Subject: Arm for our sample benches

Hello,

We fit out hospital laboratories. On each of our benches a technician spends the day carrying sample tubes between racks and two analysers. We want a six-axis collaborative arm to do this, complete with a tube gripper and a code reader. We expect to take 500 a year.

The arm should carry 7 kg at the tool face, gripper and reader included, because some customers will hang other tools on it. Reach is 1,000 mm from shoulder to tool face. Racks stand on both sides and behind, so every axis should turn at least 300° either way, and none should be slower than 150° a second. It should return to a place within ±0.05 mm. Tubes are 12 to 16 mm in diameter.

Staff work next to it without a fence. It has to notice a touch anywhere along the arm and stop, and we need it assessed to ISO 10218-1. If the power fails, neither arm nor tube may drop.

It bolts to our bench plate, which is 250 mm square. The plate has four M8 threads on a 180 mm square and two 6 mm dowels on one diagonal, each 77 mm from both centre lines. The cabinet below gives 48 V DC, 480 W continuously and 1,200 W for one second. The tool face must be ISO 9409-1-50-4-M6. The reader's power and Ethernet cables, 6 mm each, run unbroken to the cabinet.

The benches are wiped down and sometimes splashed, so IP54 please. Two people must be able to lift the arm into place, so keep it below 35 kg with its tooling.

We need a making cost of about 9,000 euros, tooling included. How and where you have it made is up to you.

Regards,
Head of Bench Systems

---

## What the shoulder has to hold

The worst case is the arm held level at full reach. The payload alone asks 7 × 9.81 × 1.0 = 69 Nm of the shoulder. With the links' own weight I estimate 175 Nm there and 67 Nm at the elbow, both still to be tested. Every gram beyond the elbow counts, so the wrist must be light.

The lengths are 475 mm from shoulder to elbow, 408 mm to the wrist and 117 mm to the tool face: 1,000 mm.

## Choices that shape the arm

| Question | Chosen | Alternative and why it loses |
|---|---|---|
| Joint sizes | Two, three joints each | One large size: its motor, brake, gear and main bearing weigh 1.38 kg more per joint. At joints 4 to 6 that adds 1.38 × 9.81 × (0.475 + 0.883 + 0.883) = 30 Nm, so the shoulder needs 205 Nm. A third size for the elbow would fit its load better, but the cost aim rules out another set of castings and gears |
| Forearm | Cranked sideways by 140 mm | Straight: the tool axis would stand 140 mm beside axis 4 and load it with 7 × 9.81 × 0.14 = 9.6 Nm. With the crank, axes 4, 5 and 6 meet in one point |
| Reduction | Strain wave gear | Planetary: 3 arcminutes of backlash is 0.9 mm at 1 m, against ±0.05 mm |
| Feeling a touch | Torque sensor in each joint | Motor current: the gear loses about 20%, so some 35 Nm at the shoulder is uncertain, or 35 N at the tool face |
| Reader's cables | Conduit outside the arm | Through the joints: the wrist's liner has an 8 mm bore, and two 6 mm cables need 12 mm |

## One joint, built twice

From the front, each joint has an output flange, lip seal, crossed roller bearing, torque sensor, gear, motor, brake, two encoder rings and drive board. One crossed roller bearing takes the tilting moment in 13 mm of length (10 mm in the small joint). A hollow tube carries the output's angle back to its encoder and lets the wires through.

| Axis | Asked, held level | Rated / peak | Speed |
|---|---|---|---|
| 1 base | no weight to hold | 180 / 336 Nm | 180°/s |
| 2 shoulder | about 175 Nm | 180 / 336 Nm | 180°/s |
| 3 elbow | about 67 Nm | 150 / 280 Nm | 234°/s |
| 4 to 6 | at most 7 × 9.81 × 0.117 = 8 Nm, plus the wrist's weight | 30 / 68 Nm | 240°/s |

Torque is motor × ratio × 80%. For the shoulder that is 1.88 × 120 × 0.8 = 180 Nm. The gears' own ratings, sizes 32 and 17, must be checked against the table. The elbow motor turns fastest of the large ones, at 39 × 100 = 3,900 rpm. Its back EMF is then 3.9 × 10.7 = 42 V. Whether the remaining 6 V cover the winding's drop under load has to be worked out; at the 150°/s asked, no motor exceeds 33 V.

The large sensor is two rings joined by a tube of 88 mm bore and 1 mm wall. At rated torque its shear stress is 180 / (2π × 0.0445² × 0.001) = 14 MPa, and 27 MPa at peak: low for 7075, which bears about 90 MPa in shear fatigue, yet enough for gauges to read. The motor housing's skirt reaches past the gear to the sensor's fixed ring. A knock on the cap therefore doesn't pass the gauges.

In the large joint, eight M8 screws clamp flexspline, hub and flange. At 25 kN each and a friction of 0.15 they hold 8 × 25,000 × 0.15 × 0.020 = 600 Nm, against a 336 Nm peak.

## Links and their couplings

At its waist the upper arm has a 49 mm outer radius and a 4 mm wall. Even the shoulder's peak torque gives only 336,000 / (π × 47² × 4) = 12 MPa, against some 60 MPa for A356-T6 in fatigue, so casting sets the wall, not strength.

All nine couplings are alike in kind: a spigot in a collar, radial screws, a dowel and an O-ring. The screws are reached from outside, and moulded half bands cover them.

## What 500 a year pays for

The cost aim favours castings over milling from solid: three large housings per arm share one pattern, and two wrist housings another. It also pays for moulds for caps and bands.

| Pieces | Material | Process | What it asks of the shape |
|---|---|---|---|
| Foot, housings, upper arm, forearm | aluminium A356 | cast, most with cores, machined, painted | 4 to 5 mm walls, stock on fitted faces |
| Caps, elbow lid, bands | PC-ABS | injection moulded | draft, 2.5 mm walls |
| Output flanges, hubs, torque sensors | aluminium 7075-T6 | turned, drilled | fine pilots for the gear |
| Retainers, motor housings, end shields, tool flange, gripper adapter | aluminium 6061-T6 | turned, drilled or milled | round bodies |
| Rotor shafts | steel 42CrMo4 | turned, ground | bearing seats and seal land ground together |
| Output tubes | stainless steel 304 | turned | threaded end for the code ring |
| Reader's mount, tie brackets | stainless steel 304 | laser cut, bent | one thickness, open bends |
| Fingers, hanger block | aluminium 6061-T6 | milled | access for the cutter |
| Gasket rings | foam | die cut | flat |

Motors, gears, brakes, bearings, encoders, gripper and reader are bought.

## Wires that twist, and a conduit that loops

Power, bus and two stop channels run from board to board through the hollow shafts. They lie loose there and are tied on both sides, so each wire twists by itself. Either stop channel alone removes the torque and sets the brakes.

The reader's conduit runs outside in large loops behind the arm, which are meant to give it the length for full turns.

## Building and servicing it

Motor, sensor and output are built on the bench and then joined in the housing, sensor from the rear, bearing and output from the front. The arm grows upward from the foot, coupling by coupling. The base wires are plugged through the foot's open underside before it is closed. Bands, caps and tooling come last.

For service, four screws free a cap. Four spacers, its plugs and one cable tie then free the drive board, which comes off over the shaft's wires, because their plug passes through a hole in it.

## Check against the brief

| Target | Verdict |
|---|---|
| 7 kg payload | To be tested: an estimated 175 of 180 Nm with the load's centre at the tool face. A centre 70 mm further out uses up the margin, so such a load shouldn't be held level for long. Will your customers' tools reach that far? Then the shoulder needs a stronger motor |
| 1,000 mm reach | Met: 1,000 mm |
| 300° either way | Each joint by itself turns ±360°. Base, forearm roll and tool roll can use it: met. Shoulder, elbow and wrist bend: missed, as bench, shoulder housing or forearm stop the arm or its tooling within half a turn. The base's turn alone brings the tool to racks on both sides and behind: is that enough for you? Conduit: to be tested |
| 150°/s | Met: 180°/s on the slowest axes |
| ±0.05 mm | To be tested. One step of the 20-bit output encoder is 0.006 mm at 1 m |
| Tubes 12 to 16 mm | Met: the finger faces stand 4.3 to 6.6 mm from centre when gripping, within a travel of 4 to 10 mm |
| Stops on touch, ISO 10218-1 | Stopping on touch: to be tested. ISO 10218-1: missed until the limit watch and the brake release, both described below, are worked out and the arm has then been assessed |
| Nothing drops | Brakes hold 2.5 × 120 = 300 Nm at the shoulder against 175, 250 Nm at the elbow against 67, and 50 Nm at each wrist axis: met for an arm at rest. To stop one moving down, the shoulder has only 300 − 175 = 125 Nm left, so how far it sinks must be worked out. The gripper has its own brake; its grip is to be tested |
| Bench plate | Met: the foot is 218 mm square, on the given holes |
| 48 V, 480 W, 1,200 W peak | To be tested, and only with planned moves: shoulder and elbow lifting together at full speed take about 1,060 W, allowed for a second. Speeding up, the wrist and 48 W for open brakes come on top, so the controller needs a power limit |
| Tool face | Met: four M6 and a 6 mm pin hole on a 50 mm circle, 31.5 mm recess, 63 mm pilot |
| Reader's cables unbroken | Met: both run in one length from the reader to the bench and on to the cabinet |
| IP54 | To be tested. Without a gasket at the foot's cover the underside would rely on the bench, so a foam ring seals it, squeezed from 3 to 2 mm. Your disinfectants must be tried on the PC-ABS covers, as some crack it |
| Below 35 kg | Met: the budget is 26.1 kg. Adding up the pieces gives nearer 30 kg, so the first arm must be weighed |
| 9,000 euros | Not costed; quotes must be added up before release. Two joint sizes, shared castings and moulded covers serve it |

Three weak spots stay open:

- The conduit loops reach about 680 mm from the base axis and bend tightly near the ends of the turns. They would wear early if worked there daily, and must be tried against racks and analysers, then lengthened or led differently where they fail. Do your benches have room for them?
- There are no hard stops; the controller watches the limits. With staff in reach, this watch must be safety-rated, so that no single fault lets an axis run on. One read head serves both code rings of a joint, so a second, separate path for the angle has to be worked out.
- The buttons that free a brake by hand need the cap off and 48 V present. In a power cut, someone pinned by the arm would stay pinned, so they must work from outside and on a battery. How the arm is kept from sinking meanwhile has to be worked out.

The model that follows doesn't contain these changes yet. The brake release and the limit watch hold up its release, because your staff could be hurt without them.

design.py (build123d, millimetres) builds the pieces and their assembly, and ends with product, the parts list, where each made piece names the folder of its shop programs. Part 1 of 3:

FILE: design.py
"""Six-axis collaborative arm, 7 kg payload, 1000 mm reach, with a tube gripper and a code reader."""
from functools import cache
from math import acos, atan2, cos, degrees, hypot, radians, sin, sqrt, tan
from types import SimpleNamespace

from build123d import *


# ---- Skeleton
SHOULDER_HEIGHT, UPPER_ARM, FOREARM, FLANGE_DISTANCE = 182, 475, 408, 117
POSE = (0.5, 9.2, 59.4, 26, 109, 2)  # axes 1 to 6, from the upright arm

# ---- Fits and fasteners; fits are on the diameter
# Every screw in a joint, a coupling or the reader's mount is class 12.9 (countersunk and button heads: 10.9) and is set with threadlocker, which also seals its hole; the compound is not drawn
PLAY, SPIGOT_PLAY, BOND_GAP, TIGHT, LEAD_IN, RUNNING_GAP = 0.04, 0.12, 0.03, 0.02, 0.4, 0.6
CENTRING, RING_GAP = 0.01, 0.02  # H6/h5 pilots, fine turned and gauged, which keep the gear's three members within 0.025 of one axis; play of a bearing ring that slides or is bonded
NIP, SEAL_PRESS, CORD = 0.04, 0.2, 1.5  # what clamps a main bearing's ring, faced to its measured width; oversize of a lip seal; cord of the O-rings
PITCH = {2: 0.4, 2.5: 0.45, 3: 0.5, 4: 0.7, 5: 0.8, 6: 1, 8: 1.25}
CLEARANCE = {2: 2.4, 2.5: 2.9, 3: 3.4, 4: 4.5, 5: 5.5, 6: 6.6, 8: 9}
CAP_HEAD = {2: (3.8, 1.5), 2.5: (4.5, 2), 3: (5.5, 2.5), 4: (7, 3), 5: (8.5, 4), 8: (13, 6)}  # head, key
SUNK_HEAD, SUNK_KEY, SUNK_BY = 2.24, {3: 2, 4: 2.5, 5: 3, 6: 4}, 0.3
DOWEL_D, DOWEL_LENGTH, DOWEL_PROUD, DOWEL_SLOT = 4, 10, 4, 4.1
PIN_D, PIN_PROUD, PIN_HOLE, PIN_ANGLE = 3, 4, 3.1, 180  # the pins that clock a joint's pieces

# ---- Castings, caps and bands
CAST_WALL, SLANT = 4, 13
CAP_WALL, CAP_EDGE, GASKET, GASKET_FREE = 2.5, 11, 2, 3  # the foam is squeezed by a third when the cap stands on its standoffs
KEYPAD_CAP_HEIGHT, KEYPAD_CAP_EDGE = 66, 17
WELL_D, WELL_WALL = 7, 1.6
BAND_WALL, BAND_GAP, BAND_SCREW_ANGLES = 2.5, 0.3, (90, 270)
STANDOFF, STANDOFF_STUD, STANDOFF_AF, BOARD = 18, 5, 5.5, 1.6

# ---- The two sizes of joint. Stations run from the housing's front face towards the cap
LARGE = SimpleNamespace(
    name="Large", joints=(1, 2, 3),
    barrel_d=143, front=72, rear=54, neck_d=137, neck=76, cap_height=58, cap_bead=4, cap_cone=14, nose=0, posts=((-25, 38.5), (17, 28.5)),
    band=18, spigot_d=122, spigot_bore=106, spigot=14, coupling_at=7.5, coupling_m=5, coupling_n=12,
    collar_d=137, tube_collar_d=132, seal=(125, 135, 4), main=(70, 100, 13), shoulder=4, wall=12,
    retainer_d=121, retainer_pcd=109, retainer_m=4, retainer_n=12, retainer_length=25,
    sensor=(7, 11, 7), sensor_d=117, sensor_bore=88, web=1, mount_d=132, mount_pcd=126, mount_n=8, skirt=2.5,
    gear_d=113, gear_pcd=105, gear_m=4, gear_n=12, gear_length=20, cup_d=81, cup=42, boss=(26, 52, 6),
    cup_pcd=40, cup_m=8, cup_n=8, cup_length=25, plug=6, cam=6, cam_recess=6, wave_pcd=39, wave_m=3, wave_length=10,
    nose_d=32, flange_d=46, land_d=32, front_bearing=(30, 42, 7), rear_bearing=(25, 37, 7), tube_bearing=(20, 27, 4),
    motor_d=94, motor_flange=4, stator_d=80, rotor_d=54, stack=23, winding=4.5, brake_d=72, brake=14, brake_seat=28, brake_flats=26, brake_pcd=52,
    shield_d=98, shield_boss=44, ring_d=44, tube_bore=16.2, board_d=102, notch_at=42)
SMALL = SimpleNamespace(
    name="Small", joints=(4, 5, 6),
    barrel_d=110, front=67, rear=40, neck_d=103, neck=57, cap_height=55, cap_bead=1.2, cap_cone=12, nose=3, posts=((-24, 33), (10.5, 26)),
    band=16, spigot_d=88, spigot_bore=74, spigot=12, coupling_at=6.5, coupling_m=4, coupling_n=8,
    collar_d=98, tube_collar_d=98, seal=(88, 96, 4), main=(45, 70, 10), shoulder=3, wall=9,
    retainer_d=87, retainer_pcd=78, retainer_m=3, retainer_n=16, retainer_length=20,
    sensor=(7, 8, 5), sensor_d=85, sensor_bore=52, web=0.8, mount_d=97, mount_pcd=91, mount_n=4, skirt=2,
    gear_d=79, gear_pcd=71, gear_m=3, gear_n=6, gear_length=12, cup_d=43, cup=29, boss=(15, 31, 4),
    cup_pcd=23, cup_m=5, cup_n=6, cup_length=20, plug=3, cam=7, cam_recess=0, wave_pcd=25, wave_m=2, wave_length=10,
    nose_d=20.5, flange_d=29, land_d=22, front_bearing=(20, 32, 7), rear_bearing=(17, 26, 5), tube_bearing=(12, 18, 4),
    motor_d=63, motor_flange=3, stator_d=50, rotor_d=30, stack=14, winding=4, brake_d=46, brake=12, brake_seat=19, brake_flats=17.6, brake_pcd=39,
    shield_d=89, shield_boss=32, ring_d=32, tube_bore=10.2, board_d=90, notch_at=32)
PLATE_AT, RETAINER_AT, MAIN_AT, WALL_AT, SOCKET_AT, PLATE_FILLET = 4, 5, 8, 11, -3.5, 3
PILOT, HUB_STEP, SHAFT_SEAL, SHIELD, RING, WAVE_WASHER = 2, 3, 4, 5.5, 5, 1.5
MOUNT, SKIRT_GAP, GEAR_GAP, KEY_WAY = 5, 0.5, 0.2, 8  # the motor's foot; its clearances round and behind the circular spline; room for the key on its screws
RING_THREAD, RING_PITCH, ROTOR_RIM, ROTOR_WEB = 3, 0.5, 5, 6
NOTCH_WIDTH, NOTCH_ANGLES, LEAD_SLOT, HEAD_SIZE, HEAD_SCREWS = 18, (0, 90, 270), 10, (22, 9, 3), 16
SADDLE, MOTOR_WALL, HEAD_TURN, BOARD_HOLE = (10, 10, 5), 3, -14, (11, 14, 2)
TIE_SHEET, TIE_WIDTH, TIE_FOOT, TIE_POST, TIE_SCREW_AT, TIE_NOTCH = 1, 8, 18, 3, 13, 2
TIE_HEIGHT, TOOL_TIE_HEIGHT = 11, 25

# ---- Sockets of the boards and their pins
NECK_SOCKET, SHAFT_SOCKET, KEY_SOCKET, TOOL_PLUG_AT = (18, -12), (24, 10), (-37, -3), 20
TRUNK = ("+48V", "+48V", "CANH", "STO_A", "GND", "GND", "CANL", "STO_B")
BRAKE_LEAD, GAUGE_LEAD, KEY_LEAD = ("BRAKE_FEED", "BRAKE"), ("+3V3", "GND", "GAUGE_P", "GAUGE_N"), ("GND", "KEY1", "KEY2", "KEY3")
ENCODER_LEAD = ("+3V3", "GND", "ENC_CLOCK", "ENC_SELECT", "ENC_MOTOR", "ENC_OUTPUT")
THERMISTOR_LEAD = ("WINDING", "GND")
# Pins 1 to 4 of an M8 socket to IEC 61076-2-104, of its plug and of its header on the tool board: plus on 1, 0 V on 3
TOOL_LEADS, M8_COLOURS = (("+24V", "RS485_A", "GND", "RS485_B"), ("+24V", "TOOL_OUT", "GND", "TOOL_IN")), ("brown", "white", "blue", "black")

# ---- Foot
BOLT_SQUARE, FOOT_SIDE, FOOT_THICK, LUG_R, FOOT_NECK_D, FOOT_DOWEL_AT = 180, 198, 21, 19, 141, 77
BOLT_COUNTERBORE, GATE_LAND = (15, 10), (24, 15)  # the four M8 bolts screw into the bench and are left off with it
FOOT_WALL, RECESS_D, RECESS_DEPTH, COVER_D, COVER_PCD, COVER_THICK = 5, 180, 13, 160, 146, 1.5
COVER_AT, COVER_SPACER = RECESS_DEPTH - GASKET - COVER_THICK, (1.6, 1.15, GASKET)  # spacers round the cover's screws let it squeeze its foam by a third
INLET_HEIGHT, INLET_FACE, INLET_M, EARTH_AT, EARTH_SPOT = 48, 76, 20, (-58, 0, 30), 14
FOOT_TOP = SHOULDER_HEIGHT - LARGE.front - LARGE.band

# ---- Upper arm: (distance from the tube's end, radius)
TUBE_LENGTH, WAIST_R = UPPER_ARM - 2 * LARGE.neck, 49
TUBE_FLARE = ((18, 68), (32, 61.5), (48, 55.5), (68, 51), (100, WAIST_R))
RED_BAND_AT, RED_BAND_WIDTH, LABEL_AT, LABEL_SIZE = 154, 14, 90, (50, 56)

# ---- Elbow: (radius, station) of its barrel
ELBOW_FRONT, ELBOW_REAR, ELBOW_BLEND, LID_HEIGHT = 70, 70, 20, 23
ELBOW_BARREL = ((51.5, -ELBOW_FRONT), (56, -35), (58.5, 10), (56, ELBOW_REAR))

# ---- Forearm: (distance from the elbow, sideways shift, half width in the plane of the crank, half width across it)
CRANK = SMALL.front + SMALL.band + SMALL.neck
FOREARM_ROWS = ((86, 0, 51, 51), (105, 3, 47, 46), (130, 13, 46, 42), (157, 29, 47, 39.5), (184, 48, 47.5, 38), (211, 69, 47, 37),
                (238, 91, 45.5, 36), (265, 112, 44, 35.5), (292, 128, 43, 38.5), (316, 137, 45.5, 44), (335, 140, 51, 51))

# ---- Tool flange: ISO 9409-1-50-4-M6. Stations run from its face towards the wrist
ISO_PCD, ISO_RECESS, ISO_PILOT, ISO_DEPTH, ISO_PIN, ISO_THREAD = 50, 31.5, 63, 6, 6, 10
TOOL_BODY = FLANGE_DISTANCE - SMALL.front - SMALL.band
TOOL_FLOOR, TOOL_LEDGE, TOOL_BOARD_D, TOOL_BOARD_PCD, TOOL_BOARD_TURN = 14, 17, 72, 61, 155
TOOL_RELIEF, TOOL_LUG = 12, 22  # width of the relief under the board, and degrees from its ends to the screws
TOOL_SOCKET_ANGLES, TOOL_SOCKET_AT, TOOL_SOCKET_FACE, TOOL_SOCKET_SPOT = (90, 0), 24, 49, 18  # the spot face takes an 11 mm box spanner
KEYPAD_D, KEYPAD_HOLE = 52, 9

# ---- Gripper, fingers and code reader, below the flange's face
GRIPPER_D, ADAPTER_RIM, ADAPTER_D, ADAPTER_THICK, ADAPTER_THREAD, GRIPPER_SCREW_AT = 92, 3, 80, 12, 8.6, -7.5
GRIPPER_SECTION, GRIPPER_END, JAW, JAW_OPEN, JAW_STROKE = (44, 54), -97, (24, 14, 13), 7, 6
FINGER_TAPER_AT, FINGER_VEE = 24, (30, 2.6, 120)  # length, depth and angle of the vee, for tubes of 12 to 16
FINGER_RELIEF, FINGER_BEVEL = (25, 1.5), 1.2  # the thinned, bevelled tips pass between capped tubes 20 apart
PINION_R = 3.5
FINGER_LENGTH, FINGER_ROOT, FINGER_TIP, FINGER_THICK = 66, 20, 13, 6
FINGER_SCREWS, FINGER_SEAT, FINGER_PINS, FINGER_PIN_D = ((9, -4.8), (9, 4.8), (25, 0)), (8, 1.5), ((22.5, 6), (27.5, -6)), 2
TANG = (16, 3.5, 31)
SEAM, SIDE_COVER, SIDE_COVER_AT, JAW_SCREWS = 0.5, (38, 30, 1.5), -78, (19, 6)

# ---- Code reader and its mount: a hood over the reader, an angle to the gripper's side, and a hanger and the conduit's wing on a block
READER, READER_AT, READER_TOP = (42, 40, 39), -60, -55
READER_WINDOW, READER_SCREWS = (30, 22), ((-10, -8), (-10, 8))
READER_LAMP, READER_GLANDS, GLAND_AT, GLAND_AF, GLAND_LENGTH = (14, -33), (-13, 3), -31, 12, 7
PLATE, MOUNT_WIDTH, HOOD_SPAN, HOOD_SOLE, HOOD_FOOT, HOOD_HOLES = 1.5, 40, 45.5, -93, 12.5, (60, 28)
ANGLE_TOP, ANGLE_FOOT, ANGLE_SCREWS = -65, 14, ((-9, -74), (9, -74))
SHEET, HANGER_WIDTH, HANGER_FOOT, CORNER_R = 2.5, 30, 22, 2
BLOCK_BACK, BLOCK_HEIGHT, BLOCK_TIE_AT = -55, 32, (-49, -14)
WING_AT, WING_WIDTH, WING_ROOT, WING_BEND, WING_LENGTH, WING_SCREWS = -25, 26, 21, 60, 42, 16
CLINCH_HOLE, CLINCH_NUT = 4.2, (6.3, 1.5, 0.9)

# ---- Conduit and its holders
CONDUIT_D, CONDUIT_BORE, CLIP_D, CLIP_LENGTH, CLIP_FOOT = 30, 22, 45, 32, 31
END_CLIP_AT, END_CLIP_SCREWS, END_CLIP_SWIVEL = 29, 16, 46
CONDUIT_SPANS = {"wrist": 1060, "elbow": 1480, "shoulder": 1125, "base": 1035}  # the reserve for full turns lies behind the arm
BASE_CONDUIT_BORE, BENCH_END, BENCH_HEADING = 16, (60, 420, 12), (0.9, 0.42, -0.09)
FOREARM_STRAP = SimpleNamespace(r=43.5, thick=5, width=20, relief=1, saddle=(38, 34), swivel=-38, tail=60, tail_angle=142, buckle_angle=212)
SHOULDER_SADDLE = SimpleNamespace(r=LARGE.barrel_d / 2, thick=0, relief=0, saddle=(33, 32), swivel=-30, angle=124, height=30)
LATCH, BUCKLE = (20, 10, 7), (24, 22, 3)
ARM_STRAP, ARM_BUCKLE = (13, 2), (12, 17, 2)
SLEEVE_R, SLEEVE_WAIST_R, SLEEVE_END_R, SLEEVE_GRIP = 21, 17.5, 19, 0.9
SLEEVE_BENDS = {1: (95, 27, 70), -1: (110, 32, -84)}  # radius, angle and heading of its upper and its lower half


def circle_of(pcd, z, count, start=None, down=False):
    """Places on a bolt circle; without a start they straddle the x axis."""
    start = 180 / count if start is None else start
    return [Rot(0, 0, start + 360 * k / count) * Pos(pcd / 2, 0, z) * Rot(180 * down, 0, 0) for k in range(count)]


def radial(r, z, angles):
    """Places on a cylinder, with their z pointing outward."""
    return [Rot(0, 0, a) * Pos(r, 0, z) * Rot(0, 90, 0) for a in angles]


def raised(places, by):
    return [place * Pos(0, 0, by) for place in places]


def stack_up(s):
    """Works out the stations of a joint unit, and where its standard parts sit."""
    s.coupling_angles = [(k + 0.5) * 360 / s.coupling_n for k in range(s.coupling_n)]
    s.post_points = [(x, side * y) for x, y in s.posts for side in (1, -1)]
    s.tube_d, s.ring_seat, s.shield_pcd = s.tube_bearing[0], s.rear_bearing[0] - 1, (s.motor_d + s.stator_d) / 2
    s.main_end, s.sensor_at = MAIN_AT + s.main[2], WALL_AT + s.wall
    s.web_at, s.gear_at = s.sensor_at + s.sensor[0], s.sensor_at + sum(s.sensor)
    s.cup_at = s.main_end + HUB_STEP
    s.motor_at = s.cup_at + s.cup
    s.mount_at, s.spline_end, s.spline_flange = s.web_at - PILOT, s.motor_at - GEAR_GAP, s.motor_at - s.gear_m - SKIRT_GAP
    s.flange_at = s.motor_at - 1 - s.plug
    s.wave_at, s.wave_end = s.flange_at - s.cam, s.flange_at + s.cam_recess
    s.bearing_at = s.motor_at + SHAFT_SEAL + 1.5
    s.room_at = s.bearing_at + s.front_bearing[2]
    s.rotor_seat_at, s.stack_at = s.room_at - 0.3, s.room_at + s.winding + 1
    s.brake_at = s.stack_at + s.stack + s.winding + 1.5
    s.shield_at = s.brake_at + s.brake
    s.deck_at = s.shield_at + PILOT + SHIELD
    s.ring_at = s.deck_at + PILOT + 1
    s.tube_end = s.ring_at + 2 * RING
    s.board_at = s.deck_at + STANDOFF
    s.post_top = s.board_at + BOARD + STANDOFF
    s.head = Rot(0, 0, HEAD_TURN) * Pos(0, -(s.ring_d + HEAD_SIZE[1]) / 2 - 0.5, s.deck_at)
    s.waist_d, s.waist_end = s.stator_d + 2 * MOTOR_WALL, s.shield_at - 10
    s.saddle_at = s.waist_end - 12
    s.tie = Pos(0, 0, s.board_at + BOARD) * Rot(0, 0, -90)
    s.brake_socket, s.encoder_socket, s.gauge_socket = (-13, s.notch_at - 3), (-13.5, 7 - s.notch_at), (0, 7 - s.notch_at)
    s.thermistor_socket = (14.5, s.notch_at + 2)
    s.sensor_pin, s.motor_pin = circle_of(s.retainer_pcd, s.sensor_at, 1, PIN_ANGLE, down=True), circle_of(s.mount_pcd, s.mount_at, 1, PIN_ANGLE)
    s.gear_pin, s.shield_pin = circle_of(s.gear_pcd, s.gear_at, 1, PIN_ANGLE), circle_of(s.shield_pcd, s.shield_at + PILOT, 1, PIN_ANGLE)
    s.hub_pin = circle_of(s.boss[1] - 5, s.cup_at, 1, 0)
    s.neck_face = Pos(s.neck, 0, 0) * Rot(0, 90, 0)
    s.rim = Pos(0, 0, s.rear) * Rot(0, -SLANT, 0)
    s.at = {
        "retainer screw": circle_of(s.retainer_pcd, RETAINER_AT, s.retainer_n, down=True),
        "flexspline screw": circle_of(s.cup_pcd, s.cup_at + s.boss[2], s.cup_n),
        "gear screw": circle_of(s.gear_pcd, s.spline_flange, s.gear_n),
        "motor screw": circle_of(s.mount_pcd, s.mount_at + MOUNT, s.mount_n),
        "sensor pin": raised(s.sensor_pin, -PIN_PROUD),
        "drive pin": raised(s.motor_pin + s.gear_pin, -PIN_PROUD),
        "shield pin": raised(s.shield_pin, -PIN_PROUD),
        "hub pin": raised(s.hub_pin, -2 * HUB_STEP - PIN_PROUD),
        "cam screw": circle_of(s.wave_pcd, s.wave_at, 4, down=True),
        "shield screw": circle_of(s.shield_pcd, s.deck_at, 4),
        "brake screw": circle_of(s.brake_pcd, s.deck_at, 3, 90),
        "read head screw": [s.head * Pos(side * HEAD_SCREWS / 2, 0, HEAD_SIZE[2]) for side in (1, -1)],
        "board standoff": [Pos(*p, s.deck_at) for p in s.post_points],
        "cap standoff": [Pos(*p, s.board_at + BOARD) for p in s.post_points],
        "cap screw": [Pos(*p, s.post_top + CAP_WALL) for p in s.post_points],
        "shaft seal": [Pos(0, 0, s.motor_at + SHAFT_SEAL) * Rot(180, 0, 0)],
        "gear O-ring": [Pos(0, 0, s.motor_at - 0.6)],
        "wave washer": [Pos(0, 0, s.shield_at + s.rear_bearing[2])],
        "motor encoder ring": [Pos(0, 0, s.ring_at)],
        "output encoder ring": [Pos(0, 0, s.ring_at + RING + 1)],
        "encoder read head": [s.head],
        "drive board": [Pos(0, 0, s.board_at)],
        "tie saddle": radial(s.waist_d / 2, s.saddle_at, [0]),
        "tie bracket": [s.tie],
        "tie screw": [s.tie * Pos(TIE_SCREW_AT, 0, -BOARD) * Rot(180, 0, 0)],
        "tie nut": [s.tie * Pos(TIE_SCREW_AT, 0, TIE_SHEET)],
    }
    for kind, z in (("main", MAIN_AT), ("front", s.bearing_at), ("rear", s.shield_at), ("tube", s.wave_at + 0.5)):
        s.at[f"{kind} bearing inner ring"] = s.at[f"{kind} bearing outer ring"] = [Pos(0, 0, z)]


stack_up(LARGE)
stack_up(SMALL)

# ---- Frames of the six housings: z along the axis towards the cap, x out of the neck
ONTO_NECK = Rot(0, 90, 0) * Rot(0, 0, 180)
SIDE_STEP = LARGE.neck + LARGE.band + LARGE.front
HOUSING = {1: Pos(0, 0, SHOULDER_HEIGHT) * Rot(0, 0, POSE[0] - 90)}
HOUSING[2] = HOUSING[1] * Pos(SIDE_STEP, 0, 0) * ONTO_NECK * Rot(0, 0, POSE[1])
HOUSING[3] = HOUSING[2] * Pos(UPPER_ARM, 0, 0) * Rot(0, 0, 180)
HOUSING[4] = HOUSING[3] * Rot(0, 0, POSE[2]) * Pos(0, 0, -SIDE_STEP) * ONTO_NECK
FOREARM_FRAME = HOUSING[4] * Rot(0, 0, POSE[3]) * Rot(180, 0, 0)
HOUSING[5] = HOUSING[4] * Rot(0, 0, POSE[3]) * Pos(CRANK, 0, -FOREARM) * ONTO_NECK
HOUSING[6] = HOUSING[5] * Rot(0, 0, POSE[4]) * Pos(0, 0, -CRANK) * ONTO_NECK
TUBE_FRAME = HOUSING[2] * LARGE.neck_face
TOOL = HOUSING[6] * Rot(0, 0, POSE[5] + 90) * Pos(0, 0, -FLANGE_DISTANCE)
SIZE = {j: s for s in (LARGE, SMALL) for j in s.joints}
UNIT = {j: HOUSING[j] * Pos(0, 0, -(ELBOW_FRONT if j == 4 else SIZE[j].front)) for j in SIZE}

# ---- Couplings: (size, frame on the spigot's shoulder, diameter of the collar that goes over it); 1 to 6 are the joints' outputs
COUPLINGS = {
    1: (LARGE, Pos(0, 0, FOOT_TOP) * Rot(0, 0, 90), LARGE.collar_d),
    2: (LARGE, HOUSING[1] * LARGE.neck_face, LARGE.collar_d),
    3: (LARGE, HOUSING[4] * LARGE.neck_face, LARGE.collar_d),
    "tube foot": (LARGE, TUBE_FRAME, LARGE.tube_collar_d),
    "tube head": (LARGE, HOUSING[3] * LARGE.neck_face, LARGE.tube_collar_d),
    4: (SMALL, FOREARM_FRAME * Pos(0, 0, FOREARM_ROWS[0][0]) * Rot(180, 0, 0), SMALL.collar_d),
    "forearm head": (SMALL, HOUSING[5] * SMALL.neck_face, SMALL.tube_collar_d),
    5: (SMALL, HOUSING[6] * SMALL.neck_face, SMALL.collar_d),
    6: (SMALL, TOOL * Pos(0, 0, TOOL_BODY), SMALL.collar_d),
}
OUTPUT = {j: COUPLINGS[j][1] * Pos(0, 0, SIZE[j].band) for j in SIZE}
TUBE_ENDS = (Pos(0, 0, 0), Pos(0, 0, TUBE_LENGTH) * Rot(180, 0, 0))
FOREARM_SPIGOT = Pos(0, 0, FOREARM_ROWS[0][0]) * Rot(180, 0, 0)
FOREARM_SOCKET = Pos(CRANK, 0, FOREARM - SMALL.neck) * Rot(0, 180, 0)


# ======== Features that several pieces share
def half_section(*corners):
    """A sketch to revolve about z. Corners are (r, z), with a third figure for a chamfer or, if negative, a fillet."""
    with BuildSketch(Plane.XZ) as outline:
        with BuildLine():
            Polyline(*[c[:2] for c in corners], close=True)
        make_face()
        for r, z, size in (c for c in corners if len(c) == 3):
            corner = outline.vertices().sort_by_distance((r, z, 0))[0]
            if size > 0:
                chamfer(corner, size)
            else:
                fillet(corner, -size)
    return outline.sketch


def ring_section(bore, d, z0, z1):
    return half_section((bore / 2, z0), (d / 2, z0), (d / 2, z1), (bore / 2, z1))


def drill(places, d, depth):
    with Locations(*places):
        Cylinder(d / 2, depth, align=(Align.CENTER, Align.CENTER, Align.MAX), mode=Mode.SUBTRACT)


def tap_blind(places, m, depth):
    drill(places, m, depth)
    drill(places, m - PITCH[m], depth + 2 * PITCH[m])


def countersink(places, m, depth):
    with Locations(*places):
        CounterSinkHole(CLEARANCE[m] / 2, SUNK_HEAD * m / 2, depth, 90)


def spigot(s):
    """The male half of a coupling, standing on its shoulder, with radial threads and a reamed hole for the dowel. Its chamfer squeezes an O-ring into the socket's corner."""
    r, bore = (s.spigot_d - SPIGOT_PLAY) / 2, s.spigot_bore / 2
    with BuildPart() as part:
        revolve(half_section((bore, 0), (r, 0), (r, s.spigot, CORD), (bore, s.spigot)), Axis.Z)
        drill(radial(r, s.coupling_at, s.coupling_angles), s.coupling_m, r - bore + 1)
        drill(radial(r, s.coupling_at, [0]), DOWEL_D - TIGHT, r - bore + 1)
    return part.part


def cut_collar(s, d, at):
    """The female half of a coupling: countersinks, a slot for the dowel and two threads for the band."""
    wall = (d - s.spigot_d) / 2 + 0.5
    countersink([at * p for p in radial(d / 2 - SUNK_BY, s.coupling_at, s.coupling_angles)], s.coupling_m, wall)
    drill([at * p for p in radial(d / 2, s.band / 2, BAND_SCREW_ANGLES)], 3, wall)
    with Locations(at * Pos((d + s.spigot_d) / 4, 0, 0)):
        Box(wall + 1, DOWEL_SLOT, 2 * s.coupling_at + DOWEL_D + 1, mode=Mode.SUBTRACT)


def neck_blend(barrel_r, neck_r, neck_at, front, rear):
    """The neck of a housing: a loft from the round neck face to a saddle on the barrel, which it meets almost tangentially."""
    r, rings = barrel_r - 0.4, [[] for _ in range(6)]
    for k in range(48):
        c, s = cos(radians(7.5 * k + 30)), sin(radians(7.5 * k + 30))
        full = (c ** 4 + s ** 4) ** -0.25
        y = r * sin(radians(82)) * s * full
        x = sqrt(r * r - y * y)
        top = rear + x * tan(radians(SLANT))
        mouth, saddle = Vector(neck_at, neck_r * s, neck_r * c), Vector(x, y, (top - front) / 2 + (top + front) / 2 * c * full)
        corner = Vector(min((r * r - mouth.Y * y) / x, (4 * neck_at + x) / 5), mouth.Y, mouth.Z)
        for ring, t in zip(rings, (0, 0.25, 0.5, 0.75, 1)):
            ring.append(mouth * (1 - t) ** 2 + corner * 2 * t * (1 - t) + saddle * t * t)
        rings[5].append(Vector(0, 0.8 * saddle.Y, 0.6 * saddle.Z))
    wires = [Wire([Edge.make_spline(ring, periodic=True, parameters=list(range(49)))]) for ring in rings]
    skin = [*Shell.make_loft(wires[:5]).faces(), *Shell.make_loft(wires[4:], ruled=True).faces(), Face(wires[0]), Face(wires[5])]
    return Solid(Shell(skin)).fix()


def front_bores(s, front):
    """Seal seat, room for the retainer and seat of the main bearing."""
    seal, seat = s.seal[1] / 2, s.main[1] / 2
    corners = ((0, 0), (seal + LEAD_IN, 0), (seal, LEAD_IN), (seal, s.seal[2]), (seal - 2.5, s.seal[2]), (seal - 2.5, WALL_AT),
               (seat + LEAD_IN, WALL_AT), (seat, WALL_AT + LEAD_IN), (seat, s.sensor_at + 1), (0, s.sensor_at + 1))
    return half_section(*[(r, z - front) for r, z in corners])


def retainer_holes(s, front):
    return circle_of(s.retainer_pcd, WALL_AT - front, s.retainer_n, down=True)


def sensor_pin_hole(s, front):
    return raised(s.sensor_pin, s.wall + front)


# ======== Castings
def housing_skin(s):
    r = s.barrel_d / 2
    taper = [(r, 7 - s.front, -20)] if s.nose else []
    with BuildPart() as part:
        revolve(half_section((0, -s.front), (r - s.nose, -s.front), *taper, (r, 2 * s.rear), (0, 2 * s.rear)).rotate(Axis.Z, 180), Axis.Z)
        split(bisect_by=Plane(s.rim), keep=Keep.BOTTOM)
        add(neck_blend(r, s.neck_d / 2, s.neck, s.neck_d / 2 + 2.5, s.rear - 0.5))
    return part.part


def housing_room(s):
    """The cored room behind the bearing wall"""
    r, floor = s.barrel_d / 2 - CAST_WALL, s.sensor_at - s.front
    with BuildPart() as part:
        revolve(ring_section(0, 2 * r, -s.front, 2 * s.rear).rotate(Axis.Z, 180), Axis.Z)
        add(neck_blend(r, s.neck_d / 2 - CAST_WALL - 1, s.neck - CAST_WALL - 1, s.neck_d / 2, s.rear - CAST_WALL))
        split(bisect_by=Plane.XY.offset(floor - 1), keep=Keep.TOP)
        revolve(ring_section(0, s.sensor_d + 1, floor - 2, floor), Axis.Z, mode=Mode.SUBTRACT)
        with Locations(s.neck_face):
            Cylinder(s.spigot_bore / 2, 2 * CAST_WALL + 4)
    return part.part


def make_housing(s):
    with BuildPart() as part:
        add(housing_skin(s))
        add(housing_room(s), mode=Mode.SUBTRACT)
        revolve(front_bores(s, s.front), Axis.Z, mode=Mode.SUBTRACT)
        drill(retainer_holes(s, s.front), CLEARANCE[s.retainer_m], s.wall)
        drill(sensor_pin_hole(s, s.front), PIN_HOLE, s.wall)
        add(s.neck_face * spigot(s))
    return part.part


def elbow_skin(wall=0):
    """A barrel on axis 4 and a bowl on axis 3; with a wall, the room inside them."""
    r = LARGE.neck_d / 2 - wall
    with BuildPart() as part:
        with BuildSketch(Plane.XZ):
            with BuildLine():
                side = Spline(*[(wall - r, z) for r, z in ELBOW_BARREL])
                Polyline(side @ 1, (0, ELBOW_REAR), (0, -ELBOW_FRONT), side @ 0)
            make_face()
        revolve(axis=Axis.Z)
        with BuildSketch(Plane.XZ):
            with BuildLine():
                side = ThreePointArc((0, r - 15), (40, r - 4), (LARGE.neck - 1.25 * wall, r))
                Polyline(side @ 1, ((side @ 1).X, 0), (0, 0), side @ 0)
            make_face()
        revolve(axis=Axis.X)
        fillet(part.edges().filter_by(GeomType.BSPLINE).sort_by(SortBy.LENGTH)[-1], ELBOW_BLEND + wall)
    return part.part


def elbow_room():
    floor = SMALL.sensor_at - ELBOW_FRONT
    with BuildPart() as part:
        add(elbow_skin(CAST_WALL))
        split(bisect_by=Plane.XY.offset(floor - 1), keep=Keep.TOP)
        revolve(ring_section(0, SMALL.sensor_d + 1, floor - 2, floor), Axis.Z, mode=Mode.SUBTRACT)
        with Locations(LARGE.neck_face):
            Cylinder(LARGE.spigot_bore / 2, 32)
    return part.part


def make_elbow_housing():
    with BuildPart() as part:
        add(elbow_skin())
        add(elbow_room(), mode=Mode.SUBTRACT)
        revolve(front_bores(SMALL, ELBOW_FRONT), Axis.Z, mode=Mode.SUBTRACT)
        drill(retainer_holes(SMALL, ELBOW_FRONT), CLEARANCE[SMALL.retainer_m], SMALL.wall)
        drill(sensor_pin_hole(SMALL, ELBOW_FRONT), PIN_HOLE, SMALL.wall)
        add(LARGE.neck_face * spigot(LARGE))
    return part.part


def tube_section(flare, end_r, past=0):
    """Half the section of a solid that flares alike towards both ends of the upper arm."""
    with BuildSketch(Plane.XZ) as outline:
        with BuildLine():
            lower = Spline(*[(r, z) for z, r in flare], tangents=((flare[1][1] - flare[0][1], flare[1][0] - flare[0][0]), (0, 1)))
            upper = mirror(lower, Plane.XZ.offset(-TUBE_LENGTH / 2)).edge()
            Line(lower @ 1, upper @ 1)
            step = [(end_r, flare[0][0])] if end_r != flare[0][1] else []
            Polyline(lower @ 0, *step, (end_r, -past), (0, -past), (0, TUBE_LENGTH + past), (end_r, TUBE_LENGTH + past), *[(r, TUBE_LENGTH - z) for r, z in step], upper @ 0)
        make_face()
    return outline.sketch


def tube_room(past=1):
    r = LARGE.spigot_d / 2 - 2
    return tube_section([(28, r), *[(z, outer - CAST_WALL) for z, outer in TUBE_FLARE[2:]]], r, past)


def socket_bore(s):
    r, depth = s.spigot_d / 2, s.band + SOCKET_AT
    return half_section((0, 0), (r + LEAD_IN, 0), (r, LEAD_IN), (r, depth), (0, depth))


def make_upper_arm():
    with BuildPart() as part:
        revolve(tube_section(TUBE_FLARE, LARGE.tube_collar_d / 2), Axis.Z)
        revolve(tube_room(), Axis.Z, mode=Mode.SUBTRACT)
        for end in TUBE_ENDS:
            revolve(end * socket_bore(LARGE), Axis.Z, mode=Mode.SUBTRACT)
            cut_collar(LARGE, LARGE.tube_collar_d, end)
    return part.part


def forearm_body(rows):
    with BuildPart() as part:
        for z, shift, along, across in rows:
            with BuildSketch(Plane.XY.offset(z)):
                with Locations((shift, 0)):
                    Ellipse(along, across)
        loft()
    return part.part


def forearm_room(past=1):
    """The cored room, which ends in the bores of spigot and socket"""
    first, last = SMALL.spigot_bore / 2, SMALL.spigot_d / 2 - 2
    rows = [(z, shift, along * (1 - CAST_WALL / across), across - CAST_WALL) for z, shift, along, across in FOREARM_ROWS]
    rows[0], rows[1], rows[-1] = (*rows[0][:2], first, first), (*rows[1][:2], first + 3, first + 2), (*rows[-1][:2], last, last)
    with BuildPart() as part:
        add(forearm_body(rows))
        for end in part.faces().filter_by(Plane.XY):
            extrude(end, SMALL.band + past)
    return part.part


def make_forearm():
    with BuildPart() as part:
        add(forearm_body(FOREARM_ROWS))
        with BuildSketch(Plane(FOREARM_SOCKET)):
            Circle(SMALL.tube_collar_d / 2)
        extrude(amount=SMALL.band)
        add(forearm_room(), mode=Mode.SUBTRACT)
        revolve(FOREARM_SOCKET * socket_bore(SMALL), Axis((CRANK, 0, 0), (0, 0, 1)), mode=Mode.SUBTRACT)
        cut_collar(SMALL, SMALL.tube_collar_d, FOREARM_SOCKET)
        add(FOREARM_SPIGOT * spigot(SMALL))
    return part.part


FOOT_BOLTS = [Pos(x * BOLT_SQUARE / 2, y * BOLT_SQUARE / 2, FOOT_THICK) for x in (1, -1) for y in (1, -1)]
FOOT_DOWELS = [Pos(side * FOOT_DOWEL_AT, -side * FOOT_DOWEL_AT, FOOT_THICK) for side in (1, -1)]
INLET = Pos(0, INLET_FACE, INLET_HEIGHT) * Rot(-90, 0, 0)
EARTH = Pos(*EARTH_AT) * Rot(180, 0, 0)


def foot_skin(stock=0):
    """The plate with its lugs, the neck and the pad of the inlet; stock is left on the faces that are machined."""
    with BuildPart() as part:
        with BuildSketch(Plane.XY.offset(-stock)) as plate:
            Rectangle(FOOT_SIDE, FOOT_SIDE)
            with GridLocations(BOLT_SQUARE, BOLT_SQUARE, 2, 2):
                Circle(LUG_R)
            fillet(plate.vertices().filter_by(lambda v: abs(max(abs(v.X), abs(v.Y)) - FOOT_SIDE / 2) < 0.01), 25)
        extrude(amount=FOOT_THICK + stock, taper=2)
        fillet(part.edges().group_by(Axis.Z)[-1], 5)
        r = FOOT_NECK_D / 2
        revolve(half_section((0, 0), (r + 18, 0), (r + 18, FOOT_THICK), (r + 1.4, FOOT_THICK, -11), (r, FOOT_TOP + stock), (0, FOOT_TOP + stock)), Axis.Z)
        with BuildSketch(Plane.XY.offset(FOOT_THICK - 1)):  # pad
            with Locations((0, INLET_FACE - 7)):
                RectangleRounded(36, 20, 5)
        extrude(amount=INLET_HEIGHT - 3, taper=2)
        with Locations((0, FOOT_SIDE / 2 + 1, 0)):  # land of the casting's gate
            Box(GATE_LAND[0], 4, GATE_LAND[1], align=(Align.CENTER, Align.MAX, Align.MIN))
    return part.part


def foot_room(stock=0):
    """The hollow under the foot, with the boss of the earth screw"""
    r, bore, ceiling = FOOT_NECK_D / 2 - FOOT_WALL, LARGE.spigot_bore / 2, FOOT_TOP - FOOT_WALL - 1
    with BuildPart() as part:
        revolve(half_section((0, -3), (RECESS_D / 2 + 1, -3), (RECESS_D / 2, RECESS_DEPTH, -3), (COVER_D / 2 + 2, RECESS_DEPTH), (COVER_D / 2 + 1, RECESS_DEPTH - stock),
                             (r + 2, RECESS_DEPTH - stock), (r, ceiling, -3), (bore - 0.9 * stock, ceiling), (bore - stock, FOOT_TOP), (0, FOOT_TOP)), Axis.Z)
        with BuildSketch():  # lightens the inlet's pad
            with Locations((0, INLET_FACE - 9)):
                RectangleRounded(26, 14, 4)
        extrude(amount=INLET_HEIGHT - 14, taper=2)
        with BuildSketch(Plane.XY.offset(ceiling)):
            with Locations((EARTH_AT[0] - 6, 0)):
                SlotOverall(28, 16)
        extrude(amount=EARTH_AT[2] - 2 - ceiling, taper=2, mode=Mode.SUBTRACT)
    return part.part


def make_foot():
    with BuildPart() as part:
        add(foot_skin())
        add(foot_room(), mode=Mode.SUBTRACT)
        add(COUPLINGS[1][1] * spigot(LARGE))
        with Locations(*FOOT_BOLTS):
            CounterBoreHole(CLEARANCE[8] / 2, BOLT_COUNTERBORE[0] / 2, BOLT_COUNTERBORE[1], FOOT_THICK)
        drill(FOOT_DOWELS, 6, FOOT_THICK)
        tap_blind(circle_of(COVER_PCD, RECESS_DEPTH, 4, down=True), 3, 6)
        drill([EARTH * Pos(0, 0, 3)], EARTH_SPOT, 3)
        tap_blind([EARTH], 4, 9)
        drill([INLET * Pos(0, 0, 5)], 30, 5)
        drill([INLET], INLET_M, 14)
    return part.part


def make_foot_cover():
    with BuildPart() as part:
        with BuildSketch():
            Circle(COVER_D / 2)
        extrude(amount=COVER_THICK)
        drill(circle_of(COVER_PCD, COVER_THICK, 4), CLEARANCE[3], COVER_THICK)
    return part.part


# ======== Mouldings and gaskets
def cap_body(s, wall=0, height=None, edge=CAP_EDGE):
    """A cone with a bead at its rim, stretched to the oval of the slanted cut; with a wall, the room inside."""
    r, top, lean = s.barrel_d / 2 - wall, (height or s.cap_height) - wall, tan(radians(s.cap_cone))
    bead, low = s.cap_bead, GASKET - bool(wall)
    if wall:
        rim = [(r + lean, low), (r - bead - 6 * lean, 6)]
    else:
        rim = [(r, low), (r - 3 * lean, 4.7, -bead / 2), (r - bead - 6.2 * lean, 6.7, -bead / 2)]
    with BuildPart() as part:
        revolve(half_section((0, low), *rim, (r - bead - top * lean, top, wall - edge), (0, top)), Axis.Z)
    stretch, shear = 1 / cos(radians(SLANT)), tan(radians(SLANT + 1 - s.cap_cone))  # the shear leaves draft along the joint's axis
    return s.rim * part.part.transform_geometry(Matrix([[stretch, 0, shear, 0], [0, 1, 0, 0], [0, 0, 1, 0]]))


def lid_body(wall=0):
    """The elbow's shallow lid"""
    r, low, top = ELBOW_BARREL[-1][0] - wall, ELBOW_REAR + GASKET - bool(wall), ELBOW_REAR + LID_HEIGHT - wall
    with BuildPart() as part:
        revolve(half_section((0, low), (r, low), (r - 0.04, low + 3), (r - 4, top, wall - 18), (0, top)), Axis.Z)
    return part.part


def screw_wells(s, z, wall=0):
    """The wells in which a cap's screws are sunk; with a wall, the bosses round them, which stand on the standoffs at z."""
    r, low = WELL_D / 2 + wall, z if wall else z + CAP_WALL
    with BuildPart() as part:
        with Locations(*[(*p, low) for p in s.post_points]):
            Cone(r, r + 0.6, 36, align=(Align.CENTER, Align.CENTER, Align.MIN))
            if not wall:
                Cylinder(CLEARANCE[3] / 2, CAP_WALL, align=(Align.CENTER, Align.CENTER, Align.MAX))
    return part.part


def shell_with_wells(skin, room, s, z):
    with BuildPart() as hollow:
        add(room)
        add(screw_wells(s, z, WELL_WALL), mode=Mode.SUBTRACT)
    with BuildPart() as part:
        add(skin)
        add(hollow.part, mode=Mode.SUBTRACT)
        add(screw_wells(s, z), mode=Mode.SUBTRACT)
    return part.part


def make_cap(s):
    return shell_with_wells(cap_body(s), cap_body(s, CAP_WALL), s, s.post_top - s.front)


KEYPAD = SMALL.rim * Pos(2, 0, KEYPAD_CAP_HEIGHT)
KEYPAD_TAIL = Pos((KEYPAD * Pos(-14, 0, 0)).position) * Pos(0, 0, 3)


def keypad_cap_body(wall=0):
    return cap_body(SMALL, wall, KEYPAD_CAP_HEIGHT, KEYPAD_CAP_EDGE)


def make_keypad_cap():
    with BuildPart() as part:
        add(shell_with_wells(keypad_cap_body(), keypad_cap_body(CAP_WALL), SMALL, SMALL.post_top - SMALL.front))
        drill([KEYPAD_TAIL], KEYPAD_HOLE, 8)
    return part.part


def make_elbow_lid():
    return shell_with_wells(lid_body(), lid_body(CAP_WALL), SMALL, SMALL.post_top - ELBOW_FRONT)


def make_gasket(d, slant=0):
    with BuildPart() as part:
        with BuildSketch():
            for r, mode in ((d / 2 - 0.4, Mode.ADD), (d / 2 - CAST_WALL, Mode.SUBTRACT)):
                Ellipse(r / cos(radians(slant)), r, mode=mode)
        extrude(amount=GASKET_FREE)
    return part.part


def band_section(s, collar_d):
    r, top, draft = collar_d / 2, s.band - RUNNING_GAP, 0.16
    return half_section((r, BAND_GAP), (r + BAND_WALL, BAND_GAP), (r + BAND_WALL - draft, top), (r + draft, top))


def band_moulding(s, collar_d):
    with BuildPart() as part:
        revolve(band_section(s, collar_d), Axis.Z, 180)
        split(bisect_by=Plane.XZ.offset(-BAND_GAP), keep=Keep.BOTTOM)
    return part.part


def band_screw_place(s, collar_d):
    return radial(collar_d / 2 + BAND_WALL - 0.1, s.band / 2, [90])[0]


def make_band_half(s, collar_d):
    with BuildPart() as part:
        add(band_moulding(s, collar_d))
        countersink([band_screw_place(s, collar_d)], 3, BAND_WALL + 1)
    return part.part


# ======== Turned pieces of a joint unit
def make_output_flange(s):
    """The plate between collar and bearing carries the link's whole tilting moment. The seal's land is hard anodised."""
    socket, seat, tube, end = s.spigot_d / 2, s.main[0] / 2, s.tube_d / 2, s.main_end - HUB_STEP
    mouth, pocket = s.tube_bore / 2 - 1, (s.cup_pcd + s.cup_m) / 2 + 2
    with BuildPart() as part:
        revolve(half_section((mouth, -0.5, 1), (pocket, -0.5), (pocket + 2, SOCKET_AT), (socket, SOCKET_AT), (socket, -s.band, LEAD_IN),
                             (s.collar_d / 2, -s.band, LEAD_IN), (s.collar_d / 2, -RUNNING_GAP), (s.seal[0] / 2, -RUNNING_GAP), (s.seal[0] / 2, PLATE_AT, 0.6),
                             (seat + s.shoulder, PLATE_AT, -PLATE_FILLET), (seat + s.shoulder, MAIN_AT), (seat, MAIN_AT), (seat, end, LEAD_IN),
                             (tube, end, LEAD_IN), (tube, PILOT), (mouth, PILOT)), Axis.Z)
        drill(circle_of(s.cup_pcd, end, s.cup_n), s.cup_m, end + 1)
        drill(raised(s.hub_pin, -2 * HUB_STEP), PIN_HOLE, PIN_PROUD + 1)
        cut_collar(s, s.collar_d, Pos(0, 0, -s.band))
    return part.part


def make_output_hub(s):
    """Clamps the main bearing's inner ring and centres the flexspline."""
    bore, seat, pilot, low = s.tube_d / 2 + 0.25, (s.main[0] - CENTRING) / 2, (s.boss[0] - CENTRING) / 2, s.main_end - HUB_STEP
    rim, face = s.main[0] / 2 + s.shoulder, s.main_end - NIP
    with BuildPart() as part:
        revolve(half_section((bore, low, LEAD_IN), (seat, low, LEAD_IN), (seat, face), (rim, face), (rim, s.main_end + 2), (rim - 4, s.cup_at),
                             (pilot, s.cup_at), (pilot, s.cup_at + PILOT, LEAD_IN), (bore, s.cup_at + PILOT)), Axis.Z)
        drill(circle_of(s.cup_pcd, s.cup_at, s.cup_n), CLEARANCE[s.cup_m], 2 * HUB_STEP)
        drill(s.hub_pin, PIN_D - TIGHT, 2 * HUB_STEP)
    return part.part


def make_bearing_retainer(s):
    seat, r = s.main[1] / 2, s.retainer_d / 2
    with BuildPart() as part:
        revolve(half_section((seat - s.shoulder, RETAINER_AT), (r, RETAINER_AT, LEAD_IN), (r, WALL_AT), (seat + 0.05, WALL_AT, LEAD_IN),
                             (seat + 0.05, MAIN_AT + NIP), (seat - s.shoulder, MAIN_AT + NIP)), Axis.Z)
        countersink(s.at["retainer screw"], s.retainer_m, WALL_AT - RETAINER_AT)
    return part.part


def make_torque_sensor(s):
    """Two rings joined by a thin tube, through which the circular spline's reaction passes, and nothing else: the motor stands on the fixed ring. It also keeps the grease in."""
    bore, web, pilot, web_end = s.sensor_bore / 2, s.sensor_bore / 2 + s.web, (s.main[1] - CENTRING) / 2, s.web_at + s.sensor[1]
    mouth = s.main[1] / 2 - s.shoulder
    with BuildPart() as part:
        revolve(half_section((mouth, s.main_end), (pilot, s.main_end, LEAD_IN), (pilot, s.sensor_at), (s.mount_d / 2, s.sensor_at, LEAD_IN), (s.mount_d / 2, s.mount_at),
                             (s.sensor_d / 2, s.mount_at), (s.sensor_d / 2, s.web_at, LEAD_IN),
                             (web, s.web_at), (web, web_end), (s.gear_d / 2, web_end), (s.gear_d / 2, s.gear_at, LEAD_IN), (bore, s.gear_at, LEAD_IN),
                             (bore, s.sensor_at + 1.5), (mouth, s.sensor_at + 1.5)), Axis.Z)
        drill(circle_of(s.retainer_pcd, s.web_at, s.retainer_n), s.retainer_m, s.sensor[0])
        drill(circle_of(s.gear_pcd, s.gear_at, s.gear_n), s.gear_m, s.sensor[2])
        drill(raised(s.at["motor screw"], -MOUNT), 3, s.sensor[0] - PILOT)
        for pin, depth in ((s.sensor_pin, s.sensor[0]), (s.motor_pin, s.sensor[0] - PILOT), (s.gear_pin, s.sensor[2])):
            drill(pin, PIN_D - TIGHT, depth)
    return part.part


def make_motor_housing(s):
    """Its skirt reaches past the gear, clear of it, and takes the motor's heat and all that bears on board and cap to the casting.
    Stator and front bearing are bonded in, as warm aluminium would let a press fit go."""
    seat, room, low, top = (s.front_bearing[1] + RING_GAP) / 2, (s.stator_d + BOND_GAP) / 2, s.motor_at, s.shield_at + PILOT
    seal, pilot, flange, skirt = s.front_bearing[1] / 2, (s.sensor_d + CENTRING) / 2, s.motor_at + s.motor_flange, s.gear_d / 2 + SKIRT_GAP
    with BuildPart() as part:
        revolve(half_section((seal, low, LEAD_IN), (skirt, low), (skirt, s.web_at + SKIRT_GAP, LEAD_IN), (pilot, s.web_at + SKIRT_GAP), (pilot, s.mount_at, LEAD_IN),
                             (s.mount_d / 2, s.mount_at, LEAD_IN), (s.mount_d / 2, s.mount_at + MOUNT), (skirt + s.skirt, s.mount_at + MOUNT), (skirt + s.skirt, flange, 1.5),
                             (s.waist_d / 2, flange), (s.waist_d / 2, s.waist_end), (s.motor_d / 2, s.waist_end), (s.motor_d / 2, top, LEAD_IN),
                             (room, top, LEAD_IN), (room, s.stack_at), (room - 1, s.stack_at),
                             (room - 1, s.room_at), (seat, s.room_at, LEAD_IN), (seat, s.bearing_at), (seal - 1.5, s.bearing_at),
                             (seal - 1.5, low + SHAFT_SEAL), (seal, low + SHAFT_SEAL)), Axis.Z)
        drill(s.at["motor screw"], CLEARANCE[3], MOUNT)
        drill(raised(s.motor_pin, MOUNT), PIN_HOLE, MOUNT)
        tap_blind(circle_of(s.shield_pcd, top, 4), 3, 8)
        drill(s.shield_pin, PIN_D - TIGHT, PIN_PROUD + 1)
        with Locations((0, s.shield_pcd / 2, s.stack_at + s.stack)):  # slot for the leads of motor and brake
            Box(LEAD_SLOT, 12, 40, align=(Align.CENTER, Align.CENTER, Align.MIN), mode=Mode.SUBTRACT)
        with Locations((0, 2 - skirt, s.gear_at)):  # slot that passes over the gauges' lead
            Box(LEAD_SLOT, 14, 40, align=(Align.CENTER, Align.MAX, Align.MAX), mode=Mode.SUBTRACT)
    return part.part


def cut_notches(s, z, depth):
    """Notches at the rim for the wires that come up beside the motor."""
    with BuildSketch(Plane.XY.offset(z)) as notches:
        with Locations(*[Rot(0, 0, a) * Pos(s.notch_at + 15, 0) for a in NOTCH_ANGLES]):
            RectangleRounded(30, NOTCH_WIDTH, 4.5)
    extrude(notches.sketch, -depth, mode=Mode.SUBTRACT)


def make_end_shield(s):
    seat, pilot, floor = s.rear_bearing[1] / 2, (s.stator_d + BOND_GAP - CENTRING) / 2, s.shield_at + s.rear_bearing[2] + WAVE_WASHER
    through = SHIELD + PILOT
    with BuildPart() as part:
        revolve(half_section((seat, s.shield_at, LEAD_IN), (pilot, s.shield_at, LEAD_IN), (pilot, s.shield_at + PILOT), (s.shield_d / 2, s.shield_at + PILOT),
                             (s.shield_d / 2, s.deck_at), (s.shield_boss / 2, s.deck_at), (s.shield_boss / 2, s.deck_at + PILOT, LEAD_IN),
                             (seat - 2, s.deck_at + PILOT), (seat - 2, floor), (seat, floor)), Axis.Z)
        drill(s.at["shield screw"] + s.at["brake screw"], CLEARANCE[3], through)
        drill(s.at["board standoff"], 3, through)
        drill([p * Pos(0, 0, -HEAD_SIZE[2]) for p in s.at["read head screw"]], 2, through)
        drill(raised(s.shield_pin, SHIELD), PIN_HOLE, SHIELD)
        if s.shield_d + KEY_WAY > s.mount_pcd:  # it overhangs the motor's screws and the wires' way
            drill(circle_of(s.mount_pcd, s.deck_at, s.mount_n), KEY_WAY, through)
            cut_notches(s, s.deck_at, through)
    return part.part


def make_rotor_shaft(s):
    """The seal's land is hardened; it is ground together with the seats of bearings and rotor. The code ring screws onto the rear end."""
    bore, seat, low, top = s.tube_d / 2 + 0.5, (s.tube_bearing[1] - TIGHT / 2) / 2, s.wave_at + 0.5, s.ring_at + RING
    nose, front, rear, ring = (s.nose_d - CENTRING) / 2, (s.front_bearing[0] + TIGHT / 2) / 2, (s.rear_bearing[0] + TIGHT / 2) / 2, (s.ring_seat - RING_GAP) / 2
    rotor = (s.front_bearing[0] - BOND_GAP) / 2
    with BuildPart() as part:
        revolve(half_section((seat, low, 0.3), (nose, low, LEAD_IN), (nose, s.flange_at), (s.flange_d / 2, s.flange_at), (s.flange_d / 2, s.flange_at + s.plug),
                             (s.land_d / 2, s.flange_at + s.plug), (s.land_d / 2, s.bearing_at, 0.3), (front, s.bearing_at), (front, s.rotor_seat_at),
                             (rotor, s.rotor_seat_at), (rotor, s.brake_at - 1, 0.25), (s.brake_seat / 2, s.brake_at - 1),
                             (s.brake_seat / 2, s.shield_at, 0.3), (rear, s.shield_at), (rear, s.ring_at, 0.3), (ring, s.ring_at),
                             (ring, top, 0.3), (bore, top), (bore, low + s.tube_bearing[2]), (seat, low + s.tube_bearing[2])), Axis.Z)
        drill(circle_of(s.wave_pcd, s.flange_at + s.plug, 4), s.wave_m, s.plug)
        with Locations(*[(side * (s.brake_flats / 2 + 2), 0, s.brake_at) for side in (1, -1)]):  # flats that drive the brake disc
            Box(4, s.brake_seat, s.brake + 1, align=(Align.CENTER, Align.CENTER, Align.MIN), mode=Mode.SUBTRACT)
    return part.part

def make_output_tube(s):
    """Takes the output's angle back to its encoder, and keeps the wires off the rotor. Its bearing slides on, and the code ring screws onto its end."""
    r = (s.tube_d - RING_GAP) / 2
    with BuildPart() as part:
        revolve(half_section((s.tube_bore / 2, PILOT), (r, PILOT, 0.3), (r, s.tube_end, 0.3), (s.tube_bore / 2, s.tube_end)), Axis.Z)
    return part.part


def make_cable_liner(s):
    with BuildPart() as part:
        revolve(ring_section(s.tube_bore - 2.2, s.tube_bore - 0.2, PILOT, s.tube_end - 0.2), Axis.Z)
    return part.part


def make_drive_board(s):
    with BuildPart() as part:
        with BuildSketch():
            Circle(s.board_d / 2)
            with Locations((0, -1.5)):  # the trunk's plug passes, so the board comes off with the wires in place
                RectangleRounded(*BOARD_HOLE, mode=Mode.SUBTRACT)
        extrude(amount=BOARD)
        drill([Pos(*p, BOARD) for p in [*s.post_points, (0, -TIE_SCREW_AT)]], 3.2, BOARD)
        cut_notches(s, BOARD, BOARD)
    return part.part


def bent_strip(line, thick):
    """The side view of a strip along these corners, bent to an inner radius of one thickness."""
    with BuildSketch(Plane.XZ) as side:
        with BuildLine():
            FilletPolyline(*line, radius=1.5 * thick)
        trace(line_width=thick)
    return side.sketch


def tie_line(height):
    return (TIE_FOOT, TIE_SHEET / 2), (TIE_POST, TIE_SHEET / 2), (TIE_POST, height + TIE_NOTCH + 2.5)


def make_tie_bracket(height=TIE_HEIGHT):
    """Holds the wires on the axis where they leave the hollow shaft."""
    with BuildPart() as part:
        extrude(bent_strip(tie_line(height), TIE_SHEET), TIE_WIDTH / 2, both=True)
        drill([Pos(TIE_SCREW_AT, 0, TIE_SHEET)], CLEARANCE[3], TIE_SHEET)
        drill([Pos(TIE_SCREW_AT, side * TIE_WIDTH / 2, height) * Rot(0, 90, 0) for side in (1, -1)], 2 * TIE_NOTCH, TIE_SCREW_AT)
    return part.part


# ======== Bought parts of a joint unit
def make_circular_spline(s):
    """Its screws lie in a rebate. Only the O-ring touches the motor."""
    bore, pilot, r, groove = s.cup_d / 2 + 0.9, (s.sensor_bore - CENTRING) / 2, s.gear_d / 2, s.sensor_bore / 2 - 0.05
    rebate, top, floor = (s.gear_pcd - CAP_HEAD[s.gear_m][0]) / 2 - 1, s.spline_end, s.motor_at - 0.8 * CORD
    with BuildPart() as part:
        revolve(half_section((bore, s.gear_at - PILOT), (pilot, s.gear_at - PILOT, LEAD_IN), (pilot, s.gear_at), (r, s.gear_at, LEAD_IN), (r, s.spline_flange, LEAD_IN),
                             (rebate, s.spline_flange), (rebate, top), (groove + 2.1, top), (groove + 2.1, floor), (groove, floor), (groove, top), (bore, top)), Axis.Z)
        drill(s.at["gear screw"], CLEARANCE[s.gear_m], s.spline_flange - s.gear_at)
        drill(raised(s.gear_pin, PIN_PROUD + 1), PIN_HOLE, PIN_PROUD + 1)
    return part.part


def make_flexspline(s):
    (bore, boss, thick), r, z, rim = s.boss, s.cup_d / 2, s.cup_at, s.wave_end + 0.5
    with BuildPart() as part:
        revolve(half_section((bore / 2, z), (boss / 2, z), (boss / 2, z + 2), (r, z + 2, -1.5), (r, s.wave_at), (r + 0.8, s.wave_at), (r + 0.8, rim), (r - 0.6, rim),
                             (r - 0.6, z + 2.6, -0.9), (boss / 2, z + 2.6), (boss / 2, z + thick), (bore / 2, z + thick)), Axis.Z)
        drill(s.at["flexspline screw"], CLEARANCE[s.cup_m], thick)
        drill(raised(s.hub_pin, thick), PIN_HOLE, thick)
    return part.part


def make_wave_generator(s):
    """The cam in its flexible bearing, whose bore is 0.71 of the cup's diameter."""
    r, recess, z = s.cup_d / 2 - 0.7, s.flange_d / 2 + 1, s.wave_at
    back = [(recess, s.wave_end), (recess, s.flange_at)] if s.cam_recess else []
    with BuildPart() as part:
        revolve(half_section((s.nose_d / 2, z), (r - 3, z), (r - 3, z + 1), (r - 1.2, z + 1), (r - 1.2, z), (r, z, LEAD_IN), (r, s.wave_end), *back,
                             (s.nose_d / 2, s.flange_at, LEAD_IN)), Axis.Z)
        drill(s.at["cam screw"], CLEARANCE[s.wave_m], s.cam)
    return part.part


def make_stator(s):
    with BuildPart() as part:
        revolve(ring_section(s.rotor_d + 1, s.stator_d, s.stack_at, s.stack_at + s.stack), Axis.Z)
        inner, outer, low, top = s.rotor_d / 2 + 2, s.stator_d / 2 - 2, s.stack_at - s.winding, s.stack_at + s.stack + s.winding
        revolve(half_section((inner, low, -1.5), (outer, low, -1.5), (outer, top, -1), (inner, top, -1.5)), Axis.Z)
    return part.part


def make_rotor(s):
    """The rim is magnets and yoke; a web joins it to the hub."""
    bore, top = s.front_bearing[0], s.stack_at + s.stack + 1
    with BuildPart() as part:
        revolve(ring_section(bore, s.front_bearing[0] + 3, s.room_at, top), Axis.Z)
        revolve(ring_section(s.rotor_d - 2 * ROTOR_RIM, s.rotor_d, s.stack_at - 1, top), Axis.Z)
        revolve(ring_section(bore, s.rotor_d, top - ROTOR_WEB, top), Axis.Z)
    return part.part


def make_brake(s):
    """Counter plate, three spacers, and the armature with its coil body."""
    with BuildPart() as part:
        revolve(ring_section(s.brake_seat + 6, s.brake_d, s.brake_at, s.brake_at + 1.5), Axis.Z)
        revolve(ring_section(s.brake_seat + 6, s.brake_d, s.brake_at + 4, s.shield_at), Axis.Z)
        with Locations(*circle_of(s.brake_d - 4, s.brake_at + 3, 3, 30)):
            Cylinder(1.5, 4)
        drill(circle_of(s.brake_pcd, s.shield_at, 3, 90), 3, 6)
    return part.part


def make_brake_disc(s):
    """The springs hold it centred while the brake has no current; a lead-in finds the shaft's flats."""
    with BuildPart() as part:
        revolve(ring_section(0, s.brake_d - 8, s.brake_at + 1.6, s.brake_at + 3.9), Axis.Z)
        revolve(ring_section(0, s.brake_seat + 4.5, s.brake_at + 0.5, s.brake_at + 8), Axis.Z)
        with BuildSketch(Plane.XY.offset(s.brake_at)):
            Circle(s.brake_seat / 2 + 0.03)
            Rectangle(s.brake_flats + 0.06, s.brake_d, mode=Mode.INTERSECT)
        extrude(amount=s.brake, mode=Mode.SUBTRACT)
        chamfer(part.faces().sort_by(Axis.Z)[0].inner_wires()[0].edges(), 1)
    return part.part


def make_bearing_ring(size, outer):
    bore, d, width = size
    crossed_rollers = width >= 10
    parting = (bore + d) / 4 if crossed_rollers else bore / 2 + 0.16 * (d - bore)
    r0, r1 = (parting + 0.05, d / 2) if outer else (parting, bore / 2)
    with BuildPart() as part:
        revolve(half_section((r0, 0), (r1, 0, 0.3), (r1, width, 0.3), (r0, width)), Axis.Z)
    return part.part


def make_lip_seal(shaft, d, width):
    r, outer = shaft / 2, (d + SEAL_PRESS) / 2
    with BuildPart() as part:
        revolve(half_section((r + 0.8, 0), (outer, 0), (outer, width, 0.3), (outer - 1.2, width), (outer - 1.2, 1.2), (r + 1.6, 1.2),
                             (r + 1, width - 0.8), (r + 0.3, width - 0.8), (r - 0.15, width - 1.5)), Axis.Z)
    return part.part


def make_o_ring(bore, cord):
    with BuildPart() as part:
        Torus((bore + cord) / 2, cord / 2)
    return part.part


def make_wave_washer(s):
    """Three waves in strip of 0.3, drawn a little into the floor that they press on."""
    r, strip = s.rear_bearing[1] / 2 - 0.5, 0.3
    with BuildPart() as wave:
        for angle in range(0, 121, 10):
            low = (WAVE_WASHER + 0.2 - strip) * (1 - cos(radians(3 * angle))) / 2
            with BuildSketch(Plane.XZ.rotated((0, 0, angle))):
                with Locations((r, low)):
                    Rectangle(2, strip, align=(Align.MAX, Align.MIN))
        loft(ruled=True)
    with BuildPart() as part:
        with PolarLocations(0, 3):
            add(wave.part)
    return part.part
